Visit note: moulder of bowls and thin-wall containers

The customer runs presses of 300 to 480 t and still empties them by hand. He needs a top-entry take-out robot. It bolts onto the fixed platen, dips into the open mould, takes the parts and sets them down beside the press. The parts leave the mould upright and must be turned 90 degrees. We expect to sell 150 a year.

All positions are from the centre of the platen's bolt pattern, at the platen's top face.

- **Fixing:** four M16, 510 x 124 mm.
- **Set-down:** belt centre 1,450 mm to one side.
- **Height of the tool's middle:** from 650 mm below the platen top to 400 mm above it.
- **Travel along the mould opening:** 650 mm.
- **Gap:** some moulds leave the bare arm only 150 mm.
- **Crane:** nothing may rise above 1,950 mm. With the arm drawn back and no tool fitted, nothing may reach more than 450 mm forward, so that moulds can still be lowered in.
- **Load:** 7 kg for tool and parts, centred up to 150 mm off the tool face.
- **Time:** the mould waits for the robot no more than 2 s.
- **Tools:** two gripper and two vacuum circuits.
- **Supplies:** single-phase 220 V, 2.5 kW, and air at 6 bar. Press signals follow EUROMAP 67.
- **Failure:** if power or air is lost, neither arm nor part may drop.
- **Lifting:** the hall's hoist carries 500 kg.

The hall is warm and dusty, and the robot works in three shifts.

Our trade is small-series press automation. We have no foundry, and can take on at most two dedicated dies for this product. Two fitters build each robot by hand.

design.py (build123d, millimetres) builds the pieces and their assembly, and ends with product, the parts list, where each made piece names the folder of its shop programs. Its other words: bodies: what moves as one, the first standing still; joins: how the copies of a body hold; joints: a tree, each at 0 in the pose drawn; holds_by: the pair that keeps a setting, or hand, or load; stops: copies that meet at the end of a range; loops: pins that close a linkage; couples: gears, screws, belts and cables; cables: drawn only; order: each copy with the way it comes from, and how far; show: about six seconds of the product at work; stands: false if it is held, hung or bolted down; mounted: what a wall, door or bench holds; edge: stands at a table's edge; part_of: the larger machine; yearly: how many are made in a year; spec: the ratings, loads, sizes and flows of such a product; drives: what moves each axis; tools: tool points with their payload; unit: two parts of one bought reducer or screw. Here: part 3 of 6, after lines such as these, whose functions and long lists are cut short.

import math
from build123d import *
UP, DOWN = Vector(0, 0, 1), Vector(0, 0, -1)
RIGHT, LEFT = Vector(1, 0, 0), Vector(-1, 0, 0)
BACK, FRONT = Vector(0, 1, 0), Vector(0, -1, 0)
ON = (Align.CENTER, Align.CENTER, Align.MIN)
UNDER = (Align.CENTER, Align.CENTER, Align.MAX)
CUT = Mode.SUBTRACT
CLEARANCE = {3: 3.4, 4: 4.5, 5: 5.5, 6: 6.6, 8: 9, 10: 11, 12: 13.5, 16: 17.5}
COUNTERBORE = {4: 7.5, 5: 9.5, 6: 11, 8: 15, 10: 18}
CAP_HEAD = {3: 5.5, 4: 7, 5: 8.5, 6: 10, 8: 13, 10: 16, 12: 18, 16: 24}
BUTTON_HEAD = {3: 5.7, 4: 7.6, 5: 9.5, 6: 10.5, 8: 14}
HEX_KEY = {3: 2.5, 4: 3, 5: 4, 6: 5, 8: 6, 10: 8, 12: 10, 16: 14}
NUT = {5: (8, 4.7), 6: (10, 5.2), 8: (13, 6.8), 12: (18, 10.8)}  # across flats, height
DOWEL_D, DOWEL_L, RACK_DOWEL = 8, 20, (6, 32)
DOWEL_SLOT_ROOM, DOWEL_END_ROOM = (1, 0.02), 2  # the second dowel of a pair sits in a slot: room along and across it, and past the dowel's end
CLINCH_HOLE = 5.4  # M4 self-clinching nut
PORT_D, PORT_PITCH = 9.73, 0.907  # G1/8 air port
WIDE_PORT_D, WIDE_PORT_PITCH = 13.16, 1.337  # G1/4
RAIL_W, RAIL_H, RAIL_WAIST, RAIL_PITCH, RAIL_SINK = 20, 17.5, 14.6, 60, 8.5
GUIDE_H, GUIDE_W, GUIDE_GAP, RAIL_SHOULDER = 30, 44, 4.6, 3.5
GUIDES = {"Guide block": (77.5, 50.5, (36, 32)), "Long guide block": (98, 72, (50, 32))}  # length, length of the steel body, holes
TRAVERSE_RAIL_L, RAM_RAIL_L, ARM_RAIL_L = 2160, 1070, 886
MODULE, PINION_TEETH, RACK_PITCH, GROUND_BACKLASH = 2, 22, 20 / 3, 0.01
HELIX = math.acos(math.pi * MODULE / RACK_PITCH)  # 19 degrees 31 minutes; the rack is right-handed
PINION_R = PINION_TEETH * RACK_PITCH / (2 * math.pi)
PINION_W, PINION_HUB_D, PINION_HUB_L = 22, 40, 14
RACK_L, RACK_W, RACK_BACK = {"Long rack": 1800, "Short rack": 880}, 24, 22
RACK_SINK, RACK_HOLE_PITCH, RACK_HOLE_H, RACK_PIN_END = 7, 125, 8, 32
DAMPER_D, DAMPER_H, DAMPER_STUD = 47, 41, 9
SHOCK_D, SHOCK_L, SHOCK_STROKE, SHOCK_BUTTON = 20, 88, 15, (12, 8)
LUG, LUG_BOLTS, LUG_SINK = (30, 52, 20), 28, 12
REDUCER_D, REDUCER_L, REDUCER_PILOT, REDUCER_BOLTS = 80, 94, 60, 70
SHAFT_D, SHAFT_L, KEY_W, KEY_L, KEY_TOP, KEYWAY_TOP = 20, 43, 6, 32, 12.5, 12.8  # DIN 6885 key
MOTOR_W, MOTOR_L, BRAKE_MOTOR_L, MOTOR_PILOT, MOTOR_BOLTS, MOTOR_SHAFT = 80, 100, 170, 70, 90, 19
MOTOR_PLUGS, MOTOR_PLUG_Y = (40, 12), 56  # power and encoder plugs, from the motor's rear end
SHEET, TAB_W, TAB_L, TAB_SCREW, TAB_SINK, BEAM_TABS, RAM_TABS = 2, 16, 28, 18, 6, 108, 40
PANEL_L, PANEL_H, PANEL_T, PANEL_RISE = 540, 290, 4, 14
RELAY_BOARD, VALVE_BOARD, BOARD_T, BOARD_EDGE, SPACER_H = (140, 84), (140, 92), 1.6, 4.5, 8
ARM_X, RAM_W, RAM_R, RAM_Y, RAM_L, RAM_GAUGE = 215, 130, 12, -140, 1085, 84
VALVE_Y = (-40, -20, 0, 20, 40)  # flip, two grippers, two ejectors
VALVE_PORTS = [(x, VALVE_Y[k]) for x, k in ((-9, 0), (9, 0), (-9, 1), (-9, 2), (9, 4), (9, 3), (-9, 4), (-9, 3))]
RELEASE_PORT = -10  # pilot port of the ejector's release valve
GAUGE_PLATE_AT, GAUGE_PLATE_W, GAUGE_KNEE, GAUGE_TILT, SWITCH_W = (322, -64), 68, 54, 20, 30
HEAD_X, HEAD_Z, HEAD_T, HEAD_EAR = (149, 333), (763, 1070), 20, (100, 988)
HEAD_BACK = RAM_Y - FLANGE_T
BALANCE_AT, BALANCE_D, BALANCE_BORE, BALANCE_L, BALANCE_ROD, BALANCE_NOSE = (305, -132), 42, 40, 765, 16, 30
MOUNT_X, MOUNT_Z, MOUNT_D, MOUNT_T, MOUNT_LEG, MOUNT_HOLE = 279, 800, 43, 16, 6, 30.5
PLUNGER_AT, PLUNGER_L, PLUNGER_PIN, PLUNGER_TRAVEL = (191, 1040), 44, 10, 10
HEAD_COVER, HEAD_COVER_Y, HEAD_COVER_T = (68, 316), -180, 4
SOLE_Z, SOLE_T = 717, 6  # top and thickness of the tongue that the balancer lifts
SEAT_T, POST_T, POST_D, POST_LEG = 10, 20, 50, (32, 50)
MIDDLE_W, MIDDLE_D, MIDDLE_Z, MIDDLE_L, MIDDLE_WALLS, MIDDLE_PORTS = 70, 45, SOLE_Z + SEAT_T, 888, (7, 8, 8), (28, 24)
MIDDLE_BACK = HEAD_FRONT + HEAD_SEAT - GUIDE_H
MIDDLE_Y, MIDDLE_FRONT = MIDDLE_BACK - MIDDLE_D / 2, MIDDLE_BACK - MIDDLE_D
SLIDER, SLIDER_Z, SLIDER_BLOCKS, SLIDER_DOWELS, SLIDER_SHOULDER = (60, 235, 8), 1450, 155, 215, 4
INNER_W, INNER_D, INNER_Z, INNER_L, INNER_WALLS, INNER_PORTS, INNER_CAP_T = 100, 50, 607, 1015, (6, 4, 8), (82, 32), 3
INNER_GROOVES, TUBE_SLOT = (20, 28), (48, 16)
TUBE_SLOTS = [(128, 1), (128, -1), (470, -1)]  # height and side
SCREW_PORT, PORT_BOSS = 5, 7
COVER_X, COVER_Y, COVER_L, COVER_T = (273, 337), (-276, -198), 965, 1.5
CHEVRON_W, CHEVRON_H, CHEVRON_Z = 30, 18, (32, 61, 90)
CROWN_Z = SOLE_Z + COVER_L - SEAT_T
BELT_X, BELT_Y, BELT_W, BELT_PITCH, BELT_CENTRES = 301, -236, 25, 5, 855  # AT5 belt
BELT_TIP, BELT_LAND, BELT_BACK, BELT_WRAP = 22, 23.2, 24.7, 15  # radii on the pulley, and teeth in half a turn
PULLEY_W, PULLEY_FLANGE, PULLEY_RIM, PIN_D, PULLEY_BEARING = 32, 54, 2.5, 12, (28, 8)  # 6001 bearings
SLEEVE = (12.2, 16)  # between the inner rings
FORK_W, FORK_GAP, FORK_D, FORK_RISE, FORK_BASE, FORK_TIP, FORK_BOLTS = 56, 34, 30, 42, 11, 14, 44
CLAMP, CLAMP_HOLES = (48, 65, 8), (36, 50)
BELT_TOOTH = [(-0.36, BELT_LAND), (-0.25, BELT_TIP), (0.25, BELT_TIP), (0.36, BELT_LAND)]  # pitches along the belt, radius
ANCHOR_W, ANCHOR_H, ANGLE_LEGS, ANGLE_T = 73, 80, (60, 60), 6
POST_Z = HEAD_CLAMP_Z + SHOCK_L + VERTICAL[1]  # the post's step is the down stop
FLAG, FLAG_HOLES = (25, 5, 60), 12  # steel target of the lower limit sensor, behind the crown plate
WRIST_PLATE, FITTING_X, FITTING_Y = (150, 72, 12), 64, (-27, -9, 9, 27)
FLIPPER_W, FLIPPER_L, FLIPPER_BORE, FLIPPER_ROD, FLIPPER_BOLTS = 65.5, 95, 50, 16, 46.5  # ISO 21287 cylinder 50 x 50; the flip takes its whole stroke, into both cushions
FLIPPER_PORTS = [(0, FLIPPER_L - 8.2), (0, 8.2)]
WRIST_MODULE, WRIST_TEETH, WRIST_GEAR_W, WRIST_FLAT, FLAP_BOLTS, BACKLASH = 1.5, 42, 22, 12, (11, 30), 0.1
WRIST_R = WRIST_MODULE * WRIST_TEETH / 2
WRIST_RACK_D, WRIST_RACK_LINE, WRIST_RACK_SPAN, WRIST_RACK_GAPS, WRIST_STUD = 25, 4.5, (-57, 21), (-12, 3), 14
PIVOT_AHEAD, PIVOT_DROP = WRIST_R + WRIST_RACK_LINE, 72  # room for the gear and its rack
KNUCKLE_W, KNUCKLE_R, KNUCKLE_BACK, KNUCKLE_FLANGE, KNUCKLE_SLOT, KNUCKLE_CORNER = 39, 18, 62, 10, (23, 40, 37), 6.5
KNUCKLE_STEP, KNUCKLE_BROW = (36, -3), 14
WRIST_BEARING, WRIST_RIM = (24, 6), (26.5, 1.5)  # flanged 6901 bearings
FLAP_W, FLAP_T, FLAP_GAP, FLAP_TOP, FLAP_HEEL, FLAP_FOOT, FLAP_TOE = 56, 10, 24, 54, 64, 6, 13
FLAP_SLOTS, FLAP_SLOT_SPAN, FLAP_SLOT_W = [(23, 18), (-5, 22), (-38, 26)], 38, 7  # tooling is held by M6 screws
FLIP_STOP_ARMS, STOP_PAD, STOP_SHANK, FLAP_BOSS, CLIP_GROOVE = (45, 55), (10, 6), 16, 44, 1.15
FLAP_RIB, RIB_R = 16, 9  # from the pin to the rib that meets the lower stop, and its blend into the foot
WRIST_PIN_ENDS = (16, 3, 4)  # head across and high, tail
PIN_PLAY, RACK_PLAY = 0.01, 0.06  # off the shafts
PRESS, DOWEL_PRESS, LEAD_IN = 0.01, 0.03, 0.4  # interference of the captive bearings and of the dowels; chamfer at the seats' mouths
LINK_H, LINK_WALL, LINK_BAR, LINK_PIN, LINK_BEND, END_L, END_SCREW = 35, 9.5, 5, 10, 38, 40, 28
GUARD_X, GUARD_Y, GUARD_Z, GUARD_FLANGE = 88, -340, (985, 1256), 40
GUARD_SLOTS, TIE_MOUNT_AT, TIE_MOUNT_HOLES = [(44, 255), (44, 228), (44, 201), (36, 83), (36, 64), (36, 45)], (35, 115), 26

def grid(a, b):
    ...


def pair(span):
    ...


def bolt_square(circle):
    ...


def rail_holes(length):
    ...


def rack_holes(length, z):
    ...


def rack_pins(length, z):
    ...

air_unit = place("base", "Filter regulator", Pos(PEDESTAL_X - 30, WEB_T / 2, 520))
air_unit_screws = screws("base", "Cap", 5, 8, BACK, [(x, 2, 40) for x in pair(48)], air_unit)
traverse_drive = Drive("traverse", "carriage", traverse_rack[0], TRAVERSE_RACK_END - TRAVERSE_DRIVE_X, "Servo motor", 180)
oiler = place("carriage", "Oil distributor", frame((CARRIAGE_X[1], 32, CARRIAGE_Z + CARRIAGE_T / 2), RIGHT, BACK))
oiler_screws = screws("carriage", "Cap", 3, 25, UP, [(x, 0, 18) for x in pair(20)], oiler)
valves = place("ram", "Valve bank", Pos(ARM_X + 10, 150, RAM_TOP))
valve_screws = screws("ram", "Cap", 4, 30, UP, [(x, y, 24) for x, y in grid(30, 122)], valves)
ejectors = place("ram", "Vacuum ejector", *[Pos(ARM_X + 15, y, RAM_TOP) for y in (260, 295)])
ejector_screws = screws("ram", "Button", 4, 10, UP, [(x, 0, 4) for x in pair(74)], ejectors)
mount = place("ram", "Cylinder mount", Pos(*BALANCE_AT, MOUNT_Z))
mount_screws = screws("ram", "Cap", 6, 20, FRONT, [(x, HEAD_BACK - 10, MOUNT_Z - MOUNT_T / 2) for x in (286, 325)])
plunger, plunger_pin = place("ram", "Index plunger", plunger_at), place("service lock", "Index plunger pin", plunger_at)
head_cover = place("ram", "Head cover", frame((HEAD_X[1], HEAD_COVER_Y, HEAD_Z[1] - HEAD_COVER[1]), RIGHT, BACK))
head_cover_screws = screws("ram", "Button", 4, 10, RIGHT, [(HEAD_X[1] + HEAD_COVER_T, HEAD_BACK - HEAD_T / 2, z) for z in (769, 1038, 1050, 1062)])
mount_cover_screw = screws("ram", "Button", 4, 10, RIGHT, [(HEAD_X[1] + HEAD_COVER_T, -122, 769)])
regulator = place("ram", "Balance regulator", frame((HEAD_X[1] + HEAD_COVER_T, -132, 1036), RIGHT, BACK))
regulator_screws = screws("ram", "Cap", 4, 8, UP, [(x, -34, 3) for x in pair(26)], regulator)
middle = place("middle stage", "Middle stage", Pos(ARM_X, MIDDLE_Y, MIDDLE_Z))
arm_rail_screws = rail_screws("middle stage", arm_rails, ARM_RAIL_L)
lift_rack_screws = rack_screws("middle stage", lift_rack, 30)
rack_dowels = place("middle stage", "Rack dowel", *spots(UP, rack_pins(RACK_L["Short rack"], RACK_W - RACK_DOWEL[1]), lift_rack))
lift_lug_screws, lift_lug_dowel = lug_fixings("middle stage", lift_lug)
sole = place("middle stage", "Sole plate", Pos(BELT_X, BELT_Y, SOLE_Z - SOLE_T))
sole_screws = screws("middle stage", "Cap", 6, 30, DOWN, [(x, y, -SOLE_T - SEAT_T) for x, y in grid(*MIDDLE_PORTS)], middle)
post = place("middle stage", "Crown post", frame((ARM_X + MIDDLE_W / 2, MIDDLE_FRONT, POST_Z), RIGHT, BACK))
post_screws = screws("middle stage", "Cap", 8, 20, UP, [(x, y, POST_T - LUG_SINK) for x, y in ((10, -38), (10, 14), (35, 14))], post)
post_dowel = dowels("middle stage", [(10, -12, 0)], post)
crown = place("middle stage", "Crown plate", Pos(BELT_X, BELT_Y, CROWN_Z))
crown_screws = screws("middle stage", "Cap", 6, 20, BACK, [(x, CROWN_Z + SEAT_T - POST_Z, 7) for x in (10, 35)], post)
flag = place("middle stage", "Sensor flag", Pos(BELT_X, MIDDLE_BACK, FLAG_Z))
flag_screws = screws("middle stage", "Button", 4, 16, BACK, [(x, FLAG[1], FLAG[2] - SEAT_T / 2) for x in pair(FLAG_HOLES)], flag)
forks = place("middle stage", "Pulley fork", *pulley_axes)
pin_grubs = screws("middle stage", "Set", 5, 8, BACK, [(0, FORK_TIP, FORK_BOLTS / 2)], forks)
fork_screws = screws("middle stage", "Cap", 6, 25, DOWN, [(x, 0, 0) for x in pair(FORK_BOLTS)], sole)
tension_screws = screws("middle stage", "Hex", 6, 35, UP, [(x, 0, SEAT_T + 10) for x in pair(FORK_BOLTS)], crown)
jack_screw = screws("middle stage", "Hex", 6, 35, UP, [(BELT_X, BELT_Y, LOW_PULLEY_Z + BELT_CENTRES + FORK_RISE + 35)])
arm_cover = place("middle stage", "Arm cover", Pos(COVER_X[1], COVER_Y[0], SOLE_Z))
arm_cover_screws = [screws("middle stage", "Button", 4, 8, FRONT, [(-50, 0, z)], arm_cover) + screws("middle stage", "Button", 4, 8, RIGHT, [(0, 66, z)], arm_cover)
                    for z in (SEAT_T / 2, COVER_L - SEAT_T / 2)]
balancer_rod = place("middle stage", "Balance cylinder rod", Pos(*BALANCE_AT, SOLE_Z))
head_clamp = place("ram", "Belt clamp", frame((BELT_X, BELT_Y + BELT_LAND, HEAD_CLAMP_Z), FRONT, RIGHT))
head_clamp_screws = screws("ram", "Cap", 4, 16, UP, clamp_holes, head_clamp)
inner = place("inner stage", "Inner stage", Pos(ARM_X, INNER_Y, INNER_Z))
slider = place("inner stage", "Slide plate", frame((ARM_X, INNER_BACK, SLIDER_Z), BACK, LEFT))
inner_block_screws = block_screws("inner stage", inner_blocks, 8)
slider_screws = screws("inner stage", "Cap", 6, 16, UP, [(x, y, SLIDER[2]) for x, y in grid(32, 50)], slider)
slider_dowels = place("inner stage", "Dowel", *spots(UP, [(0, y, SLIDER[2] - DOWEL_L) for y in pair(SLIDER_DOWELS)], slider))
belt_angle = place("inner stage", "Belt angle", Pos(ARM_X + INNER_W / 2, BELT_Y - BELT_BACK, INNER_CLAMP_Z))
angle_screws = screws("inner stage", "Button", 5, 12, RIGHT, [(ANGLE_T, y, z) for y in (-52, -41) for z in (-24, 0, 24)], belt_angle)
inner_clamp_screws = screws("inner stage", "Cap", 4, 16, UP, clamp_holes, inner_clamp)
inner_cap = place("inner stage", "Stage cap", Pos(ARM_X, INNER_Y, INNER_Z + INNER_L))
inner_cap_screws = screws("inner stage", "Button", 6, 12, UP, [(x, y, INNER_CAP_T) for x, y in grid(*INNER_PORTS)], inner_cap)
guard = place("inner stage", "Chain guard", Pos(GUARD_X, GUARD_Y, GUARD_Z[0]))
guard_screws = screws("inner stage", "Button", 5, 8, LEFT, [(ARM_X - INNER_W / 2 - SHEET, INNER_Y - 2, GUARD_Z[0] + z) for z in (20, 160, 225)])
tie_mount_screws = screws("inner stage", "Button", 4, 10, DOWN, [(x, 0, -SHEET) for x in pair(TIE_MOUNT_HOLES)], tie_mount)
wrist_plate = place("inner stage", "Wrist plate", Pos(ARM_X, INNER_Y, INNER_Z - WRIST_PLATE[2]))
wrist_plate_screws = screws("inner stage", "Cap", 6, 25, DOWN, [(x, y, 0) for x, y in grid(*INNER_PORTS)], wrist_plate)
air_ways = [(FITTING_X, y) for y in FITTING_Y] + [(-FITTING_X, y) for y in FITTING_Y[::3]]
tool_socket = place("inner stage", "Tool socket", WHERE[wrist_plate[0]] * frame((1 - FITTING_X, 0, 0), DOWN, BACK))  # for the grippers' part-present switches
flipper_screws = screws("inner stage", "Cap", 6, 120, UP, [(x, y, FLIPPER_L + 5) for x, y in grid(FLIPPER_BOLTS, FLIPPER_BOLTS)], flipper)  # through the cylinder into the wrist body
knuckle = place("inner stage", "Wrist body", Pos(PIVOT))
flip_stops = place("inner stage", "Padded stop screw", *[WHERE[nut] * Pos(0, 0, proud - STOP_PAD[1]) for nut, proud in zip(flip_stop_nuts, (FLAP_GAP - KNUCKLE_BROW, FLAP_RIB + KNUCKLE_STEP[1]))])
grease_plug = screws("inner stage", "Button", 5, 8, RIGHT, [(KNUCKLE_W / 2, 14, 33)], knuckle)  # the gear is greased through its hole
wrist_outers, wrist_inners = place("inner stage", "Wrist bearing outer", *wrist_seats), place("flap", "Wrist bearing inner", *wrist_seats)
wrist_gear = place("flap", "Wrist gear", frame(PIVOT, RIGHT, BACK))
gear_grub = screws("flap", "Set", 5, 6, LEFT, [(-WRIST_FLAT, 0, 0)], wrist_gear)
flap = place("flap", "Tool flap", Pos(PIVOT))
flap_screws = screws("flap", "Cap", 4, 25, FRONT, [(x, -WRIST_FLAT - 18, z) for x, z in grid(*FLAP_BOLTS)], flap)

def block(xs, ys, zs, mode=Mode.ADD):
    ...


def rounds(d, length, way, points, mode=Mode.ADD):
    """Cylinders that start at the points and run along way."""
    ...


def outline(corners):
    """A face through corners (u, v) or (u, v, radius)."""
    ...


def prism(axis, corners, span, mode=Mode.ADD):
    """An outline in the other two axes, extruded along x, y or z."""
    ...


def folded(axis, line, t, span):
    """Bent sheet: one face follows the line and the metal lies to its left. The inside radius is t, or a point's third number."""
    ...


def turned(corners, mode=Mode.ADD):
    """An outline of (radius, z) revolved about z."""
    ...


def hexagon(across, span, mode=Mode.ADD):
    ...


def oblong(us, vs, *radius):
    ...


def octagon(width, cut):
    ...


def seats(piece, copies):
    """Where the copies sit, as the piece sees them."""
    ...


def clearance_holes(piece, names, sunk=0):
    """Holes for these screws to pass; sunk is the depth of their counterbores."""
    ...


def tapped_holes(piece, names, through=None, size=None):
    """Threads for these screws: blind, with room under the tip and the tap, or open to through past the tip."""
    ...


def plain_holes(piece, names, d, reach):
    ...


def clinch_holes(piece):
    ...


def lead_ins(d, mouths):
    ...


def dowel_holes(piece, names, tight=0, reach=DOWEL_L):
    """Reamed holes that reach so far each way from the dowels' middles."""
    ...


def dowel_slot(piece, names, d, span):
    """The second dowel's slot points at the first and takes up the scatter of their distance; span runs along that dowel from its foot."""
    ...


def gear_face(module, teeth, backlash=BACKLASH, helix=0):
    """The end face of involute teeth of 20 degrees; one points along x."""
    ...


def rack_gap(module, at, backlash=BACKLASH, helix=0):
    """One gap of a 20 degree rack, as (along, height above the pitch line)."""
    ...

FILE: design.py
def make_cylinder_mount():
    front, right = HEAD_BACK - BALANCE_AT[1], HEAD_X[1] - BALANCE_AT[0]
    with BuildPart() as part:
        block((MOUNT_X - BALANCE_AT[0], right), (front, front + MOUNT_D), (-MOUNT_T, 0))
        block((right - MOUNT_LEG, right), (front, front + MOUNT_D), (HEAD_Z[0] - MOUNT_Z, 0))
        Hole(MOUNT_HOLE / 2)
        tapped_holes(mount, mount_screws)
        tapped_holes(mount, mount_cover_screw, through=1)
    return part.part


def make_head_cover():
    with BuildPart() as part:
        with BuildSketch():
            RectangleRounded(*HEAD_COVER, 2, align=Align.MIN)
        extrude(amount=HEAD_COVER_T)
        clearance_holes(head_cover, head_cover_screws + mount_cover_screw)
        tapped_holes(head_cover, regulator_screws, through=0)
    return part.part


# ---------------------------------------------------------------- telescopic arm


def hollow(width, depth, walls, ports, length):
    """The void of an arm extrusion, which leaves a boss round a screw port in each corner."""
    x, front, back = width / 2 - walls[0], walls[1] - depth / 2, depth / 2 - walls[2]
    a, b = ports[0] / 2 - PORT_BOSS, ports[1] / 2 - PORT_BOSS + 1
    right = [(a, front), (a, -b), (x, -b), (x, b), (a, b), (a, back)]
    prism("z", [(u, v, 1) for u, v in right] + [(-u, v, 1) for u, v in right[::-1]], (0, length), CUT)
    rounds(SCREW_PORT, length, UP, [(u, v, 0) for u, v in grid(*ports)], CUT)


def middle_extrusion():
    with BuildPart() as part:
        with BuildSketch():
            RectangleRounded(MIDDLE_W, MIDDLE_D, 2)
        extrude(amount=MIDDLE_L)
        hollow(MIDDLE_W, MIDDLE_D, MIDDLE_WALLS, MIDDLE_PORTS, MIDDLE_L)
    return part.part


def make_middle_stage():
    with BuildPart() as part:
        add(middle_extrusion())
        for names in (arm_rail_screws, sole_screws):
            tapped_holes(middle, names, through=2)
        tapped_holes(middle, lift_rack_screws)
        tapped_holes(middle, post_screws + lift_lug_screws)
        dowel_holes(middle, post_dowel + lift_lug_dowel, reach=DOWEL_L / 2 + 2)
        plain_holes(middle, rack_dowels[:1], RACK_DOWEL[0], RACK_DOWEL[1] - RACK_W)
        dowel_slot(middle, rack_dowels, RACK_DOWEL[0], (-DOWEL_END_ROOM, RACK_DOWEL[1]))
        plain_holes(middle, plunger, PLUNGER_PIN + 0.5, PLUNGER_L + PLUNGER_TRAVEL + 2)
    return part.part


def inner_extrusion():
    with BuildPart() as part:
        with BuildSketch():
            RectangleRounded(INNER_W, INNER_D, 3)
            with GridLocations(INNER_GROOVES[0], INNER_D, 4, 2):
                Rectangle(4, 2, mode=CUT)
            with GridLocations(INNER_W, INNER_GROOVES[1], 2, 2):
                Rectangle(2, 3, mode=CUT)
        extrude(amount=INNER_L)
        hollow(INNER_W, INNER_D, INNER_WALLS, INNER_PORTS, INNER_L)
    return part.part


def make_inner_stage():
    with BuildPart() as part:
        add(inner_extrusion())
        for z, side in TUBE_SLOTS:
            with BuildSketch(Plane.YZ):
                with Locations((0, z)):
                    SlotOverall(*TUBE_SLOT, rotation=90)
            extrude(amount=side * INNER_W, mode=CUT)
        for names in (slider_screws, angle_screws, guard_screws, inner_cap_screws, wrist_plate_screws):
            tapped_holes(inner, names, through=2)
        dowel_holes(inner, slider_dowels, DOWEL_PRESS)
    return part.part


def make_stage_cap():
    with BuildPart() as part:
        with BuildSketch():
            RectangleRounded(INNER_W, INNER_D, 3)
        extrude(amount=INNER_CAP_T)
        clearance_holes(inner_cap, inner_cap_screws)
    return part.part

def make_slide_plate():
    with BuildPart() as part:
        with BuildSketch():
            Rectangle(*SLIDER[:2])
        extrude(amount=SLIDER[2])
        block((GUIDE_W / 2, SLIDER[0] / 2), pair(SLIDER[1]), (0, SLIDER[2] + SLIDER_SHOULDER))  # both blocks are pushed against this
        clearance_holes(slider, inner_block_screws, sunk=5)
        clearance_holes(slider, slider_screws)
        dowel_holes(slider, slider_dowels[:1])
        dowel_slot(slider, slider_dowels, DOWEL_D, (0, DOWEL_L))
    return part.part


# The room inside the arm cover and the middle stage's corners, seen from the belt's middle
ROOM_X, ROOM_Y = (COVER_X[0] - BELT_X, COVER_X[1] - COVER_T - BELT_X), (COVER_Y[0] + COVER_T - BELT_Y, MIDDLE_BACK - BELT_Y)
STAGE_X, STAGE_FRONT = [ARM_X + x - BELT_X for x in pair(MIDDLE_W)], MIDDLE_FRONT - BELT_Y


def sole_blank():
    (x0, x1), (y0, y1), (rod_x, rod_y), heel = ROOM_X, ROOM_Y, (BALANCE_AT[0] - BELT_X, BALANCE_AT[1] - BELT_Y), STAGE_X[0] + 1
    tongue = [(rod_x + 16, rod_y + 16, 6), (rod_x - 16, rod_y + 16, 6), (STAGE_X[1] + 4, y1 + 34, 6), (STAGE_X[1] + 4, y1, 6)]
    toe = STAGE_FRONT - RAIL_H  # closes the front rail's end, so that the inner stage cannot run off it
    with BuildPart() as part:
        prism("z", [(heel, y1, 2), (heel, toe, 2), (x0, toe, 6), (x0, y0, 3), (x1, y0, 3), (x1, y1, 6), *tongue], (0, SOLE_T + SEAT_T))
    return part.part


def make_sole_plate():
    with BuildPart() as part:
        add(sole_blank())  # full thickness under the stage and inside the cover
        block(pair(200), (ROOM_Y[1], 200), (SOLE_T, SOLE_T + SEAT_T), CUT)
        clearance_holes(sole, sole_screws + fork_screws)
        plain_holes(sole, balancer_rod, CLEARANCE[12], 2 * SOLE_T)
        tapped_holes(sole, arm_cover_screws[0])
    return part.part


def post_outline():
    (leg, drop), top = POST_LEG, CROWN_Z - POST_Z
    return [(0, -drop), (leg, -drop), (leg, 0, 6.5), (POST_D, 0), (POST_D, top), (0, top)]


def make_crown_post():
    with BuildPart() as part:
        prism("z", post_outline(), (0, POST_T))
        clearance_holes(post, post_screws, sunk=LUG_SINK)
        dowel_holes(post, post_dowel, DOWEL_PRESS)
        tapped_holes(post, crown_screws)
    return part.part


def make_crown_plate():
    (x0, x1), (y0, y1) = ROOM_X, ROOM_Y
    with BuildPart() as part:
        prism("z", [(STAGE_X[1], y1, 2), (STAGE_X[1], STAGE_FRONT, 2), (x0, STAGE_FRONT, 7), (x0, y0, 3), (x1, y0, 3), (x1, y1, 3)], (0, SEAT_T))
        clearance_holes(crown, crown_screws + tension_screws)
        tapped_holes(crown, jack_screw, through=0)
        tapped_holes(crown, arm_cover_screws[1])
        tapped_holes(crown, flag_screws)
    return part.part


def make_sensor_flag():
    with BuildPart() as part:
        Box(*FLAG, align=(Align.CENTER, Align.MIN, Align.MIN))
        clearance_holes(flag, flag_screws)
    return part.part


def make_pulley_fork():
    w, gap, floor = FORK_W / 2, FORK_GAP / 2, FORK_BASE - FORK_RISE
    with BuildPart() as part:
        prism("x", [(-FORK_RISE, -w), (FORK_TIP, -w), (FORK_TIP, -gap), (floor, -gap, 4.5), (floor, gap, 4.5), (FORK_TIP, gap), (FORK_TIP, w), (-FORK_RISE, w)], pair(FORK_D))
        Hole(PIN_D / 2)  # reamed in line
        lead_ins(PIN_D, [(0, 0, w)])
        tapped_holes(forks, fork_screws, size=(6, 29))  # 4 deeper than the screws reach, to take up the belt
        tapped_holes(forks, pin_grubs[:1], through=2)
    return part.part


def make_pulley_pin():
    with BuildPart() as part:
        Cylinder((PIN_D - PIN_PLAY) / 2, FORK_W)
        chamfer(part.edges().filter_by(GeomType.CIRCLE), 0.5)
    return part.part


def make_bearing_spacer():
    with BuildPart() as part:
        Cylinder(SLEEVE[1] / 2, PULLEY_W - 2 * PULLEY_BEARING[1])
        Hole(SLEEVE[0] / 2)
    return part.part


def pulley_section():
    """Half of the pulley, from its middle outward: the outside, then the bore."""
    w, seat = PULLEY_W / 2, (PULLEY_BEARING[0] - PRESS) / 2
    outside = [(BELT_TIP, w - PULLEY_RIM), (PULLEY_FLANGE / 2, w - PULLEY_RIM), (PULLEY_FLANGE / 2, w)]
    return outside, [(seat + 0.5, w), (seat, w - 0.5), (seat, w - PULLEY_BEARING[1]), (seat - 2, w - PULLEY_BEARING[1])]


def make_belt_pulley():
    half = sum(pulley_section(), [])
    with BuildPart() as part:
        turned(half + [(r, -z) for r, z in half[::-1]])
    return part.part


def angle_section():
    a, b, t = *ANGLE_LEGS, ANGLE_T
    return [(0, 0), (a, 0), (a, -t), (t, -t), (t, -b), (0, -b)]


def make_belt_angle():
    with BuildPart() as part:
        prism("z", angle_section(), pair(CLAMP[1]))
        clearance_holes(belt_angle, angle_screws)
        tapped_holes(belt_angle, inner_clamp_screws, through=0)
    return part.part


def make_arm_cover():
    width, depth, w, h = COVER_X[1] - COVER_X[0], COVER_Y[1] - COVER_Y[0], CHEVRON_W / 2, CHEVRON_H
    with BuildPart() as part:
        folded("z", [(-width, 0), (0, 0), (0, depth)], COVER_T, (0, COVER_L))
        with BuildSketch(Plane.XZ):  # three chevron vents at each end
            with Locations(*[Pos(-width / 2 - 4, z) for z in CHEVRON_Z], *[Pos(-width / 2 - 4, COVER_L - z) * Rot(0, 0, 180) for z in CHEVRON_Z]):
                Polygon((-w, 0), (0, h - 4), (w, 0), (w, 4), (0, h), (-w, 4), align=None)
        extrude(amount=-COVER_T, mode=CUT)
        clearance_holes(arm_cover, sum(arm_cover_screws, []))
    return part.part


def make_chain_guard():
    width, height = ARM_X - INNER_W / 2 - GUARD_X, GUARD_Z[1] - GUARD_Z[0]
    inlet = INNER_Z + TUBE_SLOTS[2][0] - GUARD_Z[0]
    with BuildPart() as part:
        folded("z", [(0, -SHEET), (width, -SHEET), (width, GUARD_FLANGE)], SHEET, (0, height))
        prism("y", [(0, 0), (30, 0), (0, 36)], (-SHEET, 0), CUT)
        with BuildSketch(Plane.XZ):  # slots for cable ties
            with Locations(*GUARD_SLOTS):
                SlotOverall(34, 7)
        extrude(amount=SHEET, mode=CUT)
        prism("x", oblong((22, 2 * GUARD_FLANGE), (inlet - 28, inlet + 28), 6), (width - SHEET, width), CUT)  # the tubes go into the arm
        clearance_holes(guard, guard_screws)
        clearance_holes(guard, tie_mount_screws)
        clinch_holes(guard)
    return part.part


# ---------------------------------------------------------------- wrist


def make_wrist_plate():
    with BuildPart() as part:
        with BuildSketch():
            RectangleRounded(*WRIST_PLATE[:2], 3)
        extrude(amount=WRIST_PLATE[2])
        with Locations(*air_ways):
            Hole(PORT_D / 2)  # G1/8
        tapped_holes(wrist_plate, tool_socket, through=0, size=(16, WRIST_PLATE[2]))
        clearance_holes(wrist_plate, wrist_plate_screws)
        clearance_holes(wrist_plate, flipper_screws, sunk=7)
    return part.part


def knuckle_side():
    """The wrist body's outline in y and z, about the pivot."""
    r, under, (front, back) = KNUCKLE_R, PIVOT_DROP - KNUCKLE_FLANGE, [PIVOT_AHEAD + y for y in pair(FLIPPER_W)]
    return [(-r, -r, r - 1), (r, -r, 10), (*KNUCKLE_STEP, 9), (KNUCKLE_BACK, KNUCKLE_STEP[1], 1), (KNUCKLE_BACK, under - 7, 8.5), (back, under), (back, PIVOT_DROP), (front, PIVOT_DROP),
            (-KNUCKLE_BROW, 55, 6), (-KNUCKLE_BROW, 30, 20), (-r, 12, 20)]


def make_wrist_body():
    slot_w, slot_back, slot_top = KNUCKLE_SLOT
    with BuildPart() as part:
        prism("x", knuckle_side(), pair(FLIPPER_W))
        for side in (-1, 1):
            block((side * KNUCKLE_W / 2, side * FLIPPER_W), pair(200), (-KNUCKLE_R, PIVOT_DROP - KNUCKLE_FLANGE), CUT)
        prism("z", oblong(pair(slot_w), (-2 * KNUCKLE_R, slot_back), KNUCKLE_CORNER), (-KNUCKLE_R, slot_top), CUT)
        with Locations((0, PIVOT_AHEAD)):
            Hole(WRIST_RACK_D / 2)  # reamed: it guides the rack
        rounds(WRIST_BEARING[0] - PRESS, KNUCKLE_W, RIGHT, [(-KNUCKLE_W / 2, 0, 0)], CUT)  # both bearing seats in one bore
        lead_ins(WRIST_BEARING[0] - PRESS, seats(knuckle, wrist_outers))
        lead_ins(WRIST_RACK_D, [(0, PIVOT_AHEAD, PIVOT_DROP)])
        tapped_holes(knuckle, flipper_screws, through=1)
        tapped_holes(knuckle, grease_plug, through=1)
        tapped_holes(knuckle, flip_stops, size=(6, STOP_SHANK))
    return part.part


def make_wrist_rack():
    (low, high), r = WRIST_RACK_SPAN, (WRIST_RACK_D - RACK_PLAY) / 2
    with BuildPart() as part:
        turned([(0, low), (r - 0.5, low), (r, low + 0.5), (r, high - 0.5), (r - 0.5, high), (3.8, high), (3.8, high + 3), (5, high + 3),
                (5, high + WRIST_STUD - 1), (4, high + WRIST_STUD), (0, high + WRIST_STUD)])  # M10 stud for the piston rod
        with BuildSketch(Plane.YZ):
            for k in range(WRIST_RACK_GAPS[0], WRIST_RACK_GAPS[1] + 1):
                add(outline([(-WRIST_RACK_LINE - h, z) for z, h in rack_gap(WRIST_MODULE, k * math.pi * WRIST_MODULE)]))
        extrude(amount=r, both=True, mode=CUT)
        block(pair(WRIST_RACK_D), (-WRIST_RACK_D, -WRIST_RACK_LINE - WRIST_MODULE), WRIST_RACK_SPAN, CUT)
    return part.part


def make_wrist_gear():
    with BuildPart() as part:
        extrude(gear_face(WRIST_MODULE, WRIST_TEETH), WRIST_GEAR_W / 2, both=True)
        block((-2 * WRIST_R, -WRIST_FLAT), pair(3 * WRIST_R), pair(WRIST_GEAR_W), CUT)
        Hole(PIN_D / 2)
        tapped_holes(wrist_gear, flap_screws)
        tapped_holes(wrist_gear, gear_grub, through=2)
    return part.part


def make_wrist_pin():
    r, end = (PIN_D - PIN_PLAY) / 2, KNUCKLE_W / 2 + WRIST_RIM[1]
    rim, top, tail = WRIST_PIN_ENDS[0] / 2, end + WRIST_PIN_ENDS[1], -end - WRIST_PIN_ENDS[2]
    with BuildPart() as part:
        turned([(0, top), (rim - 0.5, top), (rim, top - 0.5), (rim, end), (r, end), (r, -end), (4.5, -end), (4.5, -end - CLIP_GROOVE), (r, -end - CLIP_GROOVE),
                (r, tail + 0.5), (r - 0.5, tail), (0, tail)])  # groove for a DIN 6799 clip
    return part.part


def flap_outline():
    bottom, w = -FLAP_HEEL - FLAP_FOOT, FLAP_W / 2
    return [(-w, bottom, 3), (w, bottom, 3), (w, FLAP_TOP, 26), (-w, FLAP_TOP, 26)]


def flap_rib():
    half = [(WRIST_GEAR_W / 2, FLAP_BOSS / 2), (WRIST_GEAR_W / 2, -FLAP_HEEL, RIB_R), (FLAP_W / 2, -FLAP_HEEL), (FLAP_W / 2, -FLAP_HEEL - 1)]
    return half + [(-x, *rest) for x, *rest in half[::-1]]


def make_tool_flap():
    with BuildPart() as part:
        prism("y", flap_outline(), (-FLAP_GAP - FLAP_T, FLAP_TOE))
        block(pair(FLAP_W), (-FLAP_GAP, FLAP_TOE), (-FLAP_HEEL, FLAP_TOP), CUT)
        block(pair(WRIST_GEAR_W), (-FLAP_GAP, -WRIST_FLAT), pair(FLAP_BOSS))
        prism("y", flap_rib(), (-FLAP_GAP, -FLAP_RIB))
        with BuildSketch(Plane.XZ.offset(FLAP_GAP)):
            for z, length in FLAP_SLOTS:
                with Locations(*[(x, z) for x in pair(FLAP_SLOT_SPAN)]):
                    SlotOverall(length, FLAP_SLOT_W, rotation=90)
        extrude(amount=FLAP_T, mode=CUT)
        clearance_holes(flap, flap_screws, sunk=6)
    return part.part


# ---------------------------------------------------------------- bought: fasteners


def make_screw(style, d, length):
    r, tip = d / 2, min(0.12 * d, 0.6)
    shank = [(0, -length), (r - tip, -length), (r, tip - length), (r, 0)]
    with BuildPart() as part:
        if style == "Cap":  # ISO 4762
            turned(shank + [(CAP_HEAD[d] / 2, 0), (CAP_HEAD[d] / 2, 0.9 * d), (CAP_HEAD[d] / 2 - 0.08 * d, d), (0, d)])
            hexagon(HEX_KEY[d], (0.45 * d, d), CUT)
        elif style == "Button":  # ISO 7380
            turned(shank + [(BUTTON_HEAD[d] / 2, 0), (BUTTON_HEAD[d] / 2, 0.08 * d), (0.4 * BUTTON_HEAD[d], 0.33 * d), (0.42 * d, 0.55 * d), (0, 0.55 * d)])
            hexagon(0.62 * d, (0.15 * d, d), CUT)
        elif style == "Hex":  # ISO 4017
            turned(shank + [(0, 0)])
            hexagon(NUT[d][0], (0, round(0.65 * d)))
        else:  # ISO 4026
            turned(shank + [(0, 0)])
            hexagon(r, (-0.45 * d, 0), CUT)
    return part.part


def make_nut(d, size=None):
    across, height = size or NUT[d]
    with BuildPart() as part:
        hexagon(across, (0, height))
        Hole(d / 2)
    return part.part


def ring(bore, outside, height):
    with BuildPart() as part:
        Cylinder(outside / 2, height, align=ON)
        Hole(bore / 2)
    return part.part


def make_dowel(d=DOWEL_D, length=DOWEL_L):
    with BuildPart() as part:
        Cylinder(d / 2, length, align=ON)
        chamfer(part.edges().filter_by(GeomType.CIRCLE), 0.8)
    return part.part


def make_shaft_key():
    with BuildPart() as part:
        with BuildSketch():
            SlotOverall(KEY_L, KEY_W)
        extrude(amount=KEY_W)
        chamfer(part.faces().sort_by(Axis.Z)[0].edges() + part.faces().sort_by(Axis.Z)[-1].edges(), 0.3)
    return part.part


def make_retaining_clip():
    with BuildPart() as part:
        add(ring(9, 18.5, 1.1))
        block((0, 10), pair(7.6), (0, 1.1), CUT)
    return part.part


def make_shim_ring():
    return ring(PIN_D, 17, 1)


def make_panel_standoff():
    return ring(5, 7.1, PANEL_RISE)


def make_clinch_nut():
    with BuildPart() as part:
        turned([(2, -0.9), (CLINCH_HOLE / 2, -0.9), (CLINCH_HOLE / 2, 0), (3.95, 0), (3.95, 2), (2, 2)])
    return part.part


def make_stud(length):
    with BuildPart() as part:
        turned([(0, 0), (2.5, 0), (2.5, length - 0.6), (1.9, length), (0, length)])
    return part.part


def make_board_spacer():
    return ring(3.2, 6, SPACER_H)


def make_tie_mount():
    with BuildPart() as part:
        Box(TIE_MOUNT_HOLES + 12, 12, 10, align=ON)
        Box(12, 12, 3, align=ON, mode=CUT)
        with GridLocations(TIE_MOUNT_HOLES, 0, 2, 1):
            Hole(4 / 2)
    return part.part


# ---------------------------------------------------------------- bought: stops


def make_profile_damper():
    r, h = DAMPER_D / 2, DAMPER_H
    with BuildPart() as part:
        turned([(0, -DAMPER_STUD), (4, -DAMPER_STUD), (4, 0), (r - 2, 0), (r - 2, 4), (r, h / 2, 40), (r - 2, h - 4), (r - 2, h), (0, h)])
    return part.part


def make_shock_absorber():
    r, length = SHOCK_D / 2, SHOCK_L - SHOCK_STROKE - SHOCK_BUTTON[1]
    with BuildPart() as part:
        turned([(0, 0), (r - 1, 0), (r, 1), (r, length - 8), (0, length - 8)])
        hexagon(17, (length - 8, length))
        rounds(6, SHOCK_STROKE, DOWN, [(0, 0, length)], CUT)
    return part.part


def make_shock_absorber_rod():
    with BuildPart() as part:
        rounds(6, SHOCK_BUTTON[1] + 2 * SHOCK_STROKE, DOWN, [(0, 0, SHOCK_L)])
        rounds(*SHOCK_BUTTON, DOWN, [(0, 0, SHOCK_L)])
    return part.part


def make_padded_stop_screw():
    r, h = STOP_PAD[0] / 2, STOP_PAD[1]
    with BuildPart() as part:
        turned([(0, -STOP_SHANK), (2.4, -STOP_SHANK), (3, 0.6 - STOP_SHANK), (3, h / 2), (r, h / 2), (r, h, 0.5), (0, h)])
        hexagon(NUT[6][0], (0, h / 2))
    return part.part


def make_index_plunger():
    r = PLUNGER_PIN / 2 + 0.03
    with BuildPart() as part:
        turned([(0, -PLUNGER_L), (7, -PLUNGER_L), (8, 1 - PLUNGER_L), (8, 0), (0, 0)])
        hexagon(19, (0, 8))
        turned([(0, -PLUNGER_L), (r, -PLUNGER_L), (r, -12), (3.05, -12), (3.05, 8), (0, 8)], CUT)
    return part.part


def make_index_plunger_pin():
    r, knob = PLUNGER_PIN / 2, 8 + PLUNGER_TRAVEL
    with BuildPart() as part:
        turned([(0, -PLUNGER_L), (r - 1, -PLUNGER_L), (r, 1 - PLUNGER_L), (r, -12), (3, -12), (3, knob), (9, knob), (9, knob + 10), (15, knob + 14), (15, knob + 22, 4), (0, knob + 22)])
    return part.part


# ---------------------------------------------------------------- bought: guides, bearings, drives


def rail_section(play=0):
    w, n, h = RAIL_W / 2 + play, RAIL_WAIST / 2 + play, RAIL_H
    half = [(w, -play), (w, 0.45 * h), (n, 0.58 * h), (n, 0.68 * h), (w, 0.8 * h), (w, 0.95 * h + play), (w - 0.05 * h, h + play)]
    return half + [(-y, z) for y, z in half[::-1]]


def profile_rail(length):
    with BuildPart() as part:
        prism("x", rail_section(), pair(length))
        with Locations(*[(x, 0, RAIL_H) for x in rail_holes(length)]):
            CounterBoreHole(3, COUNTERBORE[5] / 2, RAIL_SINK)
    return part.part


def make_traverse_rail():
    return profile_rail(TRAVERSE_RAIL_L)


def make_ram_rail():
    return profile_rail(RAM_RAIL_L)


def make_arm_rail():
    return profile_rail(ARM_RAIL_L)


def make_guide_block(name):
    length, steel, holes = GUIDES[name]
    with BuildPart() as part:
        block(pair(steel), pair(GUIDE_W), (GUIDE_GAP, GUIDE_H))
        block(pair(length), pair(GUIDE_W - 1.4), (GUIDE_GAP, GUIDE_H - 1.3))  # end caps with wipers
        prism("x", rail_section(0.15), pair(length), CUT)
        rounds(5, 6, DOWN, [(x, y, GUIDE_H) for x, y in grid(*holes)], CUT)
        for d, start, reach in ((7, 0, 3), (4, 3, 2), (6, 5, 3)):  # grease nipple, on the end that can be reached
            rounds(d, reach, RIGHT, [(length / 2 + start, 0, GUIDE_H - 6.5)])
    return part.part


def make_rack(name):
    length, slant = RACK_L[name], RACK_W * math.tan(HELIX)
    teeth = [corner for k in range(-1, round(length / RACK_PITCH) + 3) for corner in rack_gap(MODULE, k * RACK_PITCH, GROUND_BACKLASH, HELIX)]
    with BuildPart() as part:
        extrude(outline([(teeth[0][0], -RACK_BACK), *teeth, (teeth[-1][0], -RACK_BACK)]), math.hypot(slant, RACK_W), dir=Vector(-slant, 0, RACK_W).normalized())
        for end, way in ((0, -1), (length, 1)):
            block((end, end + way * RACK_W), pair(3 * RACK_W), (0, RACK_W), CUT)
        with Locations(*rack_holes(length, RACK_W)):
            CounterBoreHole(7 / 2, COUNTERBORE[6] / 2, RACK_SINK)
        rounds(RACK_DOWEL[0] - PRESS, RACK_W, UP, rack_pins(length, 0), CUT)  # 6 H7, tight on an m6 dowel
    return part.part


def make_pinion():
    top, r, twist = PINION_W + PINION_HUB_L, SHAFT_D / 2, math.degrees(PINION_W * math.tan(HELIX) / PINION_R)
    with BuildPart() as part:
        add(Solid.extrude_linear_with_rotation(gear_face(MODULE, PINION_TEETH, GROUND_BACKLASH, HELIX).face(), (0, 0, 0), (0, 0, PINION_W), -twist))
        rounds(PINION_HUB_D, PINION_HUB_L, UP, [(0, 0, PINION_W)])
        turned([(0, 0), (r, 0), (r, top - 0.5), (r + 0.5, top), (0, top)], CUT)  # 20 H7 with a lead-in
        block((0, KEYWAY_TOP), pair(KEY_W), (0, top), CUT)  # DIN 6885 keyway
        plain_holes(traverse_drive.pinion, traverse_drive.grub, 6, 8)
    return part.part


def make_pulley_bearing_inner():
    return ring(PIN_D, 17.1, PULLEY_BEARING[1])


def make_pulley_bearing_outer():
    return ring(17.3, *PULLEY_BEARING)


def make_wrist_bearing_inner():
    with BuildPart() as part:
        turned(oblong((PIN_D / 2, 8.1), (WRIST_RIM[1] - WRIST_BEARING[1], WRIST_RIM[1])))
    return part.part


def make_wrist_bearing_outer():
    r, rim, low, high = WRIST_BEARING[0] / 2, WRIST_RIM[0] / 2, WRIST_RIM[1] - WRIST_BEARING[1], WRIST_RIM[1]
    with BuildPart() as part:
        turned([(8.15, low), (r - 0.3, low), (r, low + 0.3), (r, 0), (rim, 0), (rim, high), (10.5, high), (10.5, high - 0.4), (8.15, high - 0.4)])
    return part.part


def make_reducer():
    r = REDUCER_D / 2
    with BuildPart() as part:
        turned([(0, -3), (REDUCER_PILOT / 2 - 0.01, -3), (REDUCER_PILOT / 2 - 0.01, 0), (r, 0), (r, 57), (r - 1, 58), (r, 59), (r, 78), (0, 78)])
        prism("z", octagon(MOTOR_W, 4), (78, REDUCER_L))
        turned([(0, -3), (12.55, -3), (12.55, 26), (30, 26), (30, 50), (18.05, 50), (18.05, 90), (MOTOR_PILOT / 2, 90), (MOTOR_PILOT / 2, REDUCER_L), (0, REDUCER_L)], CUT)
        rounds(6, 12, UP, [(x, y, 0) for x, y in bolt_square(REDUCER_BOLTS)], CUT)
        rounds(5, 12, DOWN, [(x, y, REDUCER_L) for x, y in bolt_square(MOTOR_BOLTS)], CUT)
        rounds(8, REDUCER_D, RIGHT, [(-r, -12, 84)], CUT)
        rounds(8, r, FRONT, [(-12, r, 84)], CUT)  # ways to the clamp screw of the input hub
    return part.part


def make_reducer_output():
    with BuildPart() as part:
        turned([(0, -SHAFT_L), (SHAFT_D / 2 - 0.5, -SHAFT_L), (SHAFT_D / 2, 0.5 - SHAFT_L), (SHAFT_D / 2, -7), (12.5, -7), (12.5, 26.05),
                (29.9, 26.05), (29.9, 49.95), (7, 49.95), (7, 34), (0, 34)])  # shaft and planet carrier
        with BuildSketch(Plane(seats(traverse_drive.output, traverse_drive.key)[0])):
            SlotOverall(KEY_L, KEY_W)
        extrude(amount=KEY_W, mode=CUT)
    return part.part


def make_reducer_sun():
    with BuildPart() as part:
        turned([(0, 34.1), (6.9, 34.1), (6.9, 52), (18, 52), (18, 89), (MOTOR_SHAFT / 2, 89), (MOTOR_SHAFT / 2, 58), (0, 58)])
        block((MOTOR_SHAFT / 2 - 3.5, MOTOR_SHAFT / 2 + 1), pair(KEY_W), (58, 86))  # its key
    return part.part


def servo_motor(length):
    with BuildPart() as part:
        prism("z", octagon(MOTOR_W, 4), (0, 8))
        prism("z", octagon(MOTOR_W, 15), (8, length - 24))
        prism("z", octagon(MOTOR_W - 2, 15) if length == MOTOR_L else octagon(58, 8), (length - 24, length))  # encoder
        Cylinder(MOTOR_PILOT / 2 - 0.01, 3, align=UNDER)
        rounds(12, length, UP, [(x, y, 8) for x, y in bolt_square(MOTOR_BOLTS)], CUT)
        rounds(6, 8, UP, [(x, y, 0) for x, y in bolt_square(MOTOR_BOLTS)], CUT)
        for z, width in zip(MOTOR_PLUGS, (28, 20)):  # keyed plugs for power and encoder
            prism("y", oblong(pair(width), (length - z - 9, length - z + 9), 3), (MOTOR_W / 3, MOTOR_PLUG_Y))
        turned([(0, -3), (10.05, -3), (10.05, 12), (23, 12), (23, 70), (6.05, 70), (6.05, 96), (0, 96)], CUT)
    return part.part


def make_servo_motor():
    return servo_motor(MOTOR_L)


def make_brake_motor():
    return servo_motor(BRAKE_MOTOR_L)


def make_motor_rotor():
    r = MOTOR_SHAFT / 2
    with BuildPart() as part:
        turned([(0, -35), (r - 0.5, -35), (r, -34.5), (r, -5), (10, -5), (10, 12.05), (22.5, 12.05), (22.5, 69.95), (6, 69.95), (6, 95), (0, 95)])
        block((r - 3.5, r + 1), pair(KEY_W), (-35, -7), CUT)
    return part.part


def make_doubling_belt():
    straight = BELT_CENTRES // BELT_PITCH
    half = [(r, (k + 0.5 + s) * BELT_PITCH) for k in range(straight) for s, r in BELT_TOOTH]
    half += [(r * math.cos(a), BELT_CENTRES + r * math.sin(a)) for k in range(BELT_WRAP) for s, r in BELT_TOOTH for a in [(k + 0.5 + s) * math.pi / BELT_WRAP]]
    with BuildPart() as part:
        with BuildSketch():
            with Locations((0, BELT_CENTRES / 2)):
                SlotCenterToCenter(BELT_CENTRES, 2 * BELT_BACK, rotation=90)
            Polygon(*half, *[(-u, BELT_CENTRES - v) for u, v in half], align=None, mode=CUT)
        extrude(amount=BELT_W / 2, both=True)
    return part.part


def make_belt_clamp():
    count = CLAMP[1] // BELT_PITCH
    with BuildPart() as part:
        Box(*CLAMP, align=ON)
        for k in range(count):
            prism("x", [((k - (count - 1) / 2 + s) * BELT_PITCH, BELT_LAND - r) for s, r in BELT_TOOTH], pair(CLAMP[0]), CUT)
        clearance_holes(head_clamp, head_clamp_screws)
    return part.part


# ---------------------------------------------------------------- bought: cable chains


def chain_piece(width, span, fork=None, pins=None, dividers=()):
    """Two side walls, two cross bars and the dividers between these. The outer cheeks at fork snap over the pins of the link before."""
    r, half, cheek = LINK_H / 2, width / 2, LINK_WALL / 2
    middle = sum(span) / 2 if None not in (fork, pins) else math.copysign(END_SCREW, sum(span))
    with BuildPart() as part:
        for side in (-1, 1):
            for full, short, y in ((fork, pins, half - cheek), (pins, fork, half - LINK_WALL)):
                with BuildSketch(Plane.XZ.offset(-side * y)):
                    with Locations((sum(span) / 2, 0)):
                        Rectangle(span[1] - span[0], LINK_H)
                    if full is not None:
                        with Locations((full, 0)):
                            Circle(r)
                    if short is not None:
                        with Locations((short, 0)):
                            Circle(r + 0.6, mode=CUT)
                            Rectangle(24, LINK_H, mode=CUT)
                extrude(amount=-side * cheek)
            block((middle - 6, middle + 6), pair(width - LINK_WALL), (side * (r - LINK_BAR), side * r))
            if pins is not None:
                rounds(LINK_PIN - 0.4, cheek - 1.7, BACK * side, [(pins, side * (half - cheek), 0)])
        if fork is not None:
            rounds(LINK_PIN, width - 3, BACK, [(fork, 1.5 - half, 0)], CUT)
        for y in dividers:
            block((middle - 5, middle + 5), (y - 1, y + 1), pair(LINK_H))
        if None in (fork, pins):
            rounds(CLEARANCE[4], LINK_H, UP, [(middle, y, -r) for y in pair(width - LINK_WALL)], CUT)
    return part.part


def make_chain_link(size):
    return chain_piece(size[1], (0, size[0]), fork=0, pins=size[0], dividers=size[2])


def make_chain_foot(size):
    return chain_piece(size[1], (-END_L, 0), pins=0)


def make_chain_head(size):
    return chain_piece(size[1], (0, END_L), fork=0)


# ---------------------------------------------------------------- bought: air and oil


def make_balance_cylinder():
    r, top = BALANCE_D / 2, BALANCE_L
    with BuildPart() as part:
        turned([(0, -26), (BALANCE_NOSE / 2, -26), (BALANCE_NOSE / 2, 0), (r, 0), (r, 40), (r - 0.5, 42), (r, 44), (r, top - 72), (r - 0.5, top - 68), (r, top - 64), (r, top, 3), (0, top)])
        turned([(0, -26), (BALANCE_ROD / 2 + 0.05, -26), (BALANCE_ROD / 2 + 0.05, 42), (BALANCE_BORE / 2, 42), (BALANCE_BORE / 2, top - 47), (0, top - 47)], CUT)
        rounds(WIDE_PORT_D, 11, RIGHT, [(-r, 0, 14)], CUT)
        rounds(6, 30, UP, [(8.5 - r, 0, 14)], CUT)
        rounds(3, 80, DOWN, [(0, 0, top)], CUT)  # breather
    return part.part


def make_balance_cylinder_rod():
    r, piston = BALANCE_ROD / 2, 731
    with BuildPart() as part:
        turned([(0, -36), (6, -36), (6, 14), (r, 14), (r, piston), (BALANCE_BORE / 2 - 0.05, piston), (BALANCE_BORE / 2 - 0.05, piston + 24), (0, piston + 24)])
    return part.part


def make_flip_cylinder():
    w = FLIPPER_W / 2
    with BuildPart() as part:
        with BuildSketch():
            RectangleRounded(FLIPPER_W, FLIPPER_W, 6)
            with Locations(*[Rot(0, 0, turn) * Pos(w - 2.5, y) for turn in (-90, 0, 90) for y in pair(16)]):  # grooves for reed switches
                Circle(2, mode=CUT)
                Rectangle(4, 2.5, align=(Align.MIN, Align.CENTER), mode=CUT)
        extrude(amount=FLIPPER_L)
        turned([(0, 0), (FLIPPER_ROD / 2 + 0.05, 0), (FLIPPER_ROD / 2 + 0.05, 15), (FLIPPER_BORE / 2, 15), (FLIPPER_BORE / 2, 80), (0, 80)], CUT)
        for z, way in ((0, UP), (FLIPPER_L, DOWN)):
            rounds(8, 16, way, [(x, y, z) for x, y in grid(FLIPPER_BOLTS, FLIPPER_BOLTS)], CUT)  # M8, passed by the long M6 screws
            rounds(5, 8, way, [(-19, 0, z + way.Z * FLIPPER_PORTS[1][1])], CUT)
        rounds(6.8, FLIPPER_L, UP, [(x, y, 0) for x, y in grid(FLIPPER_BOLTS, FLIPPER_BOLTS)], CUT)
        rounds(PORT_D, 6, RIGHT, [(-w, y, z) for y, z in FLIPPER_PORTS], CUT)
        rounds(6, 16, RIGHT, [(-w, y, z) for y, z in FLIPPER_PORTS], CUT)
    return part.part

def make_flip_cylinder_rod():
    r, piston = FLIPPER_ROD / 2, 66.25
    with BuildPart() as part:
        turned([(0, 16), (5, 16), (5, 0), (r, 0), (r, piston), (FLIPPER_BORE / 2 - 0.05, piston), (FLIPPER_BORE / 2 - 0.05, piston + 15), (0, piston + 15)])
    return part.part


def make_reed_switch():
    with BuildPart() as part:
        Cylinder(2, 24, align=ON)
    return part.part


def threaded_nipple():
    Cylinder(PORT_D / 2, 5.5, align=UNDER)
    hexagon(13, (0, 6))


def make_air_fitting():
    with BuildPart() as part:
        threaded_nipple()
        turned([(0, 6), (6.3, 6), (6.3, 20), (4.5, 20), (4.5, 22), (6, 22), (6, 24), (0, 24)])
        turned([(0, -6), (2, -6), (2, 8), (3, 8), (3, 24), (0, 24)], CUT)
    return part.part


def make_air_elbow(tube):
    with BuildPart() as part:
        threaded_nipple()
        prism("z", oblong(pair(tube + 7), pair(tube + 7), 4), (6, 20))
        rounds(tube + 5, 19, RIGHT, [(0, 0, 13)])
        rounds(tube, 23, RIGHT, [(-4, 0, 13)], CUT)
        rounds(tube - 2, 19, UP, [(0, 0, -6)], CUT)
    return part.part


def make_pilot_check_valve():
    with BuildPart() as part:
        Cylinder(WIDE_PORT_D / 2, 6.5, align=UNDER)
        Cylinder(10, 26, align=ON)
        hexagon(17, (26, 38))
        rounds(14, 21, RIGHT, [(0, 0, 13)])
        rounds(8, 25, RIGHT, [(-4, 0, 13)], CUT)
        rounds(7, 20, UP, [(0, 0, -7)], CUT)
        rounds(4, 10, DOWN, [(0, 0, 38)], CUT)  # pilot port
    return part.part


def make_branch_fitting():
    with BuildPart() as part:
        threaded_nipple()
        Cylinder(5.5, 18, align=ON)
        with BuildSketch(Plane.XY.offset(18)):
            SlotCenterToCenter(13, 13)
        extrude(amount=18)
        rounds(4, 28, UP, [(0, 0, -6)], CUT)
        block(pair(13), pair(3), (20, 24), CUT)
        rounds(6, 14, DOWN, [(x, 0, 36) for x in pair(13)], CUT)
    return part.part


def make_tube_plug():
    with BuildPart() as part:
        turned([(0, -12), (3, -12), (3, 6), (4, 6), (4, 14), (2.5, 16), (2.5, 26, 1), (0, 26)])
    return part.part


def make_balance_regulator():
    with BuildPart() as part:
        block(pair(36), (-39, 16), (0, 3))
        prism("z", oblong(pair(40), (-28, 16), 4), (3, 38))
        rounds(24, 22, BACK, [(2, 16, 21)])
        rounds(32, 18, BACK, [(2, 38, 21)])  # knob
        rounds(28, 14, UP, [(6, -14, 38)])  # gauge
        rounds(24, 1, DOWN, [(6, -14, 52)], CUT)
        rounds(PORT_D, 8, RIGHT, [(-20, -18, 20)], CUT)
        block((20, 33), (-28, -12), (12, 28))  # outlet
        clearance_holes(regulator, regulator_screws)
    return part.part


def make_filter_regulator():
    with BuildPart() as part:
        block(pair(60), (0, 2), (-20, 48))
        prism("z", oblong(pair(52), (2, 54), 6), pair(40))
        rounds(34, 55, UP, [(0, 30, 20)])
        rounds(42, 90, DOWN, [(0, 30, -20)])
        rounds(38, 16, BACK, [(0, 54, 0)])
        block((-66, -26), (10, 50), pair(40))  # shut-off valve, which vents the robot
        rounds(30, 22, UP, [(-46, 30, 20)])
        rounds(20, 122, RIGHT, [(-80, 30, 0)])
        clearance_holes(air_unit, air_unit_screws)
    return part.part


def make_valve_bank():
    with BuildPart() as part:
        Box(58, 134, 24, align=ON)
        for y in VALVE_Y:
            block((-28, 24), (y - 9, y + 9), (24, 52))
            for low in (25, 41):  # a coil for each way
                block((24, 50), (y - 8, y + 8), (low, low + 15))
        rounds(11, 10, UP, [(x, y, 52) for x, y in VALVE_PORTS])
        rounds(12, 14, BACK, [(x, 67, 12) for x in pair(36)])  # exhaust silencers
        clearance_holes(valves, valve_screws)
    return part.part


def make_vacuum_ejector():
    with BuildPart() as part:
        Box(86, 18, 4, align=ON)
        Box(60, 18, 34, align=ON)
        rounds(11, 10, UP, [(x, 0, 34) for x in (-20, 0)])
        rounds(8, 10, UP, [(RELEASE_PORT, 0, 34)])
        rounds(14, 24, UP, [(20, 0, 34)])  # silencer
        clearance_holes(ejectors, ejector_screws[:2])
    return part.part


def make_pressure_switch():
    with BuildPart() as part:
        prism("z", oblong(pair(SWITCH_W), pair(SWITCH_W), 2), (0, SWITCH_W))
        block(pair(22), (-4, 8), (SWITCH_W - 1, SWITCH_W), CUT)
        rounds(4, 0.8, UP, [(x, -9, SWITCH_W) for x in (-8, 0, 8)])
        rounds(3, 6, UP, [(x, 0, 0) for x in pair(20)], CUT)
    return part.part


def make_pressure_switch_display():
    with BuildPart() as part:
        Box(22, 12, 1, align=ON)
    return part.part


def make_oil_distributor():
    with BuildPart() as part:
        Box(30, 15, 18, align=ON)
        rounds(7, 10, BACK, [(x, 7.5, 9) for x in (-10, 0, 10)])
        turned([(0, 18), (3.5, 18), (3.5, 21), (2, 22), (3.2, 25), (1.5, 27), (0, 27)])  # nipple for the oil gun
        clearance_holes(oiler, oiler_screws)
    return part.part
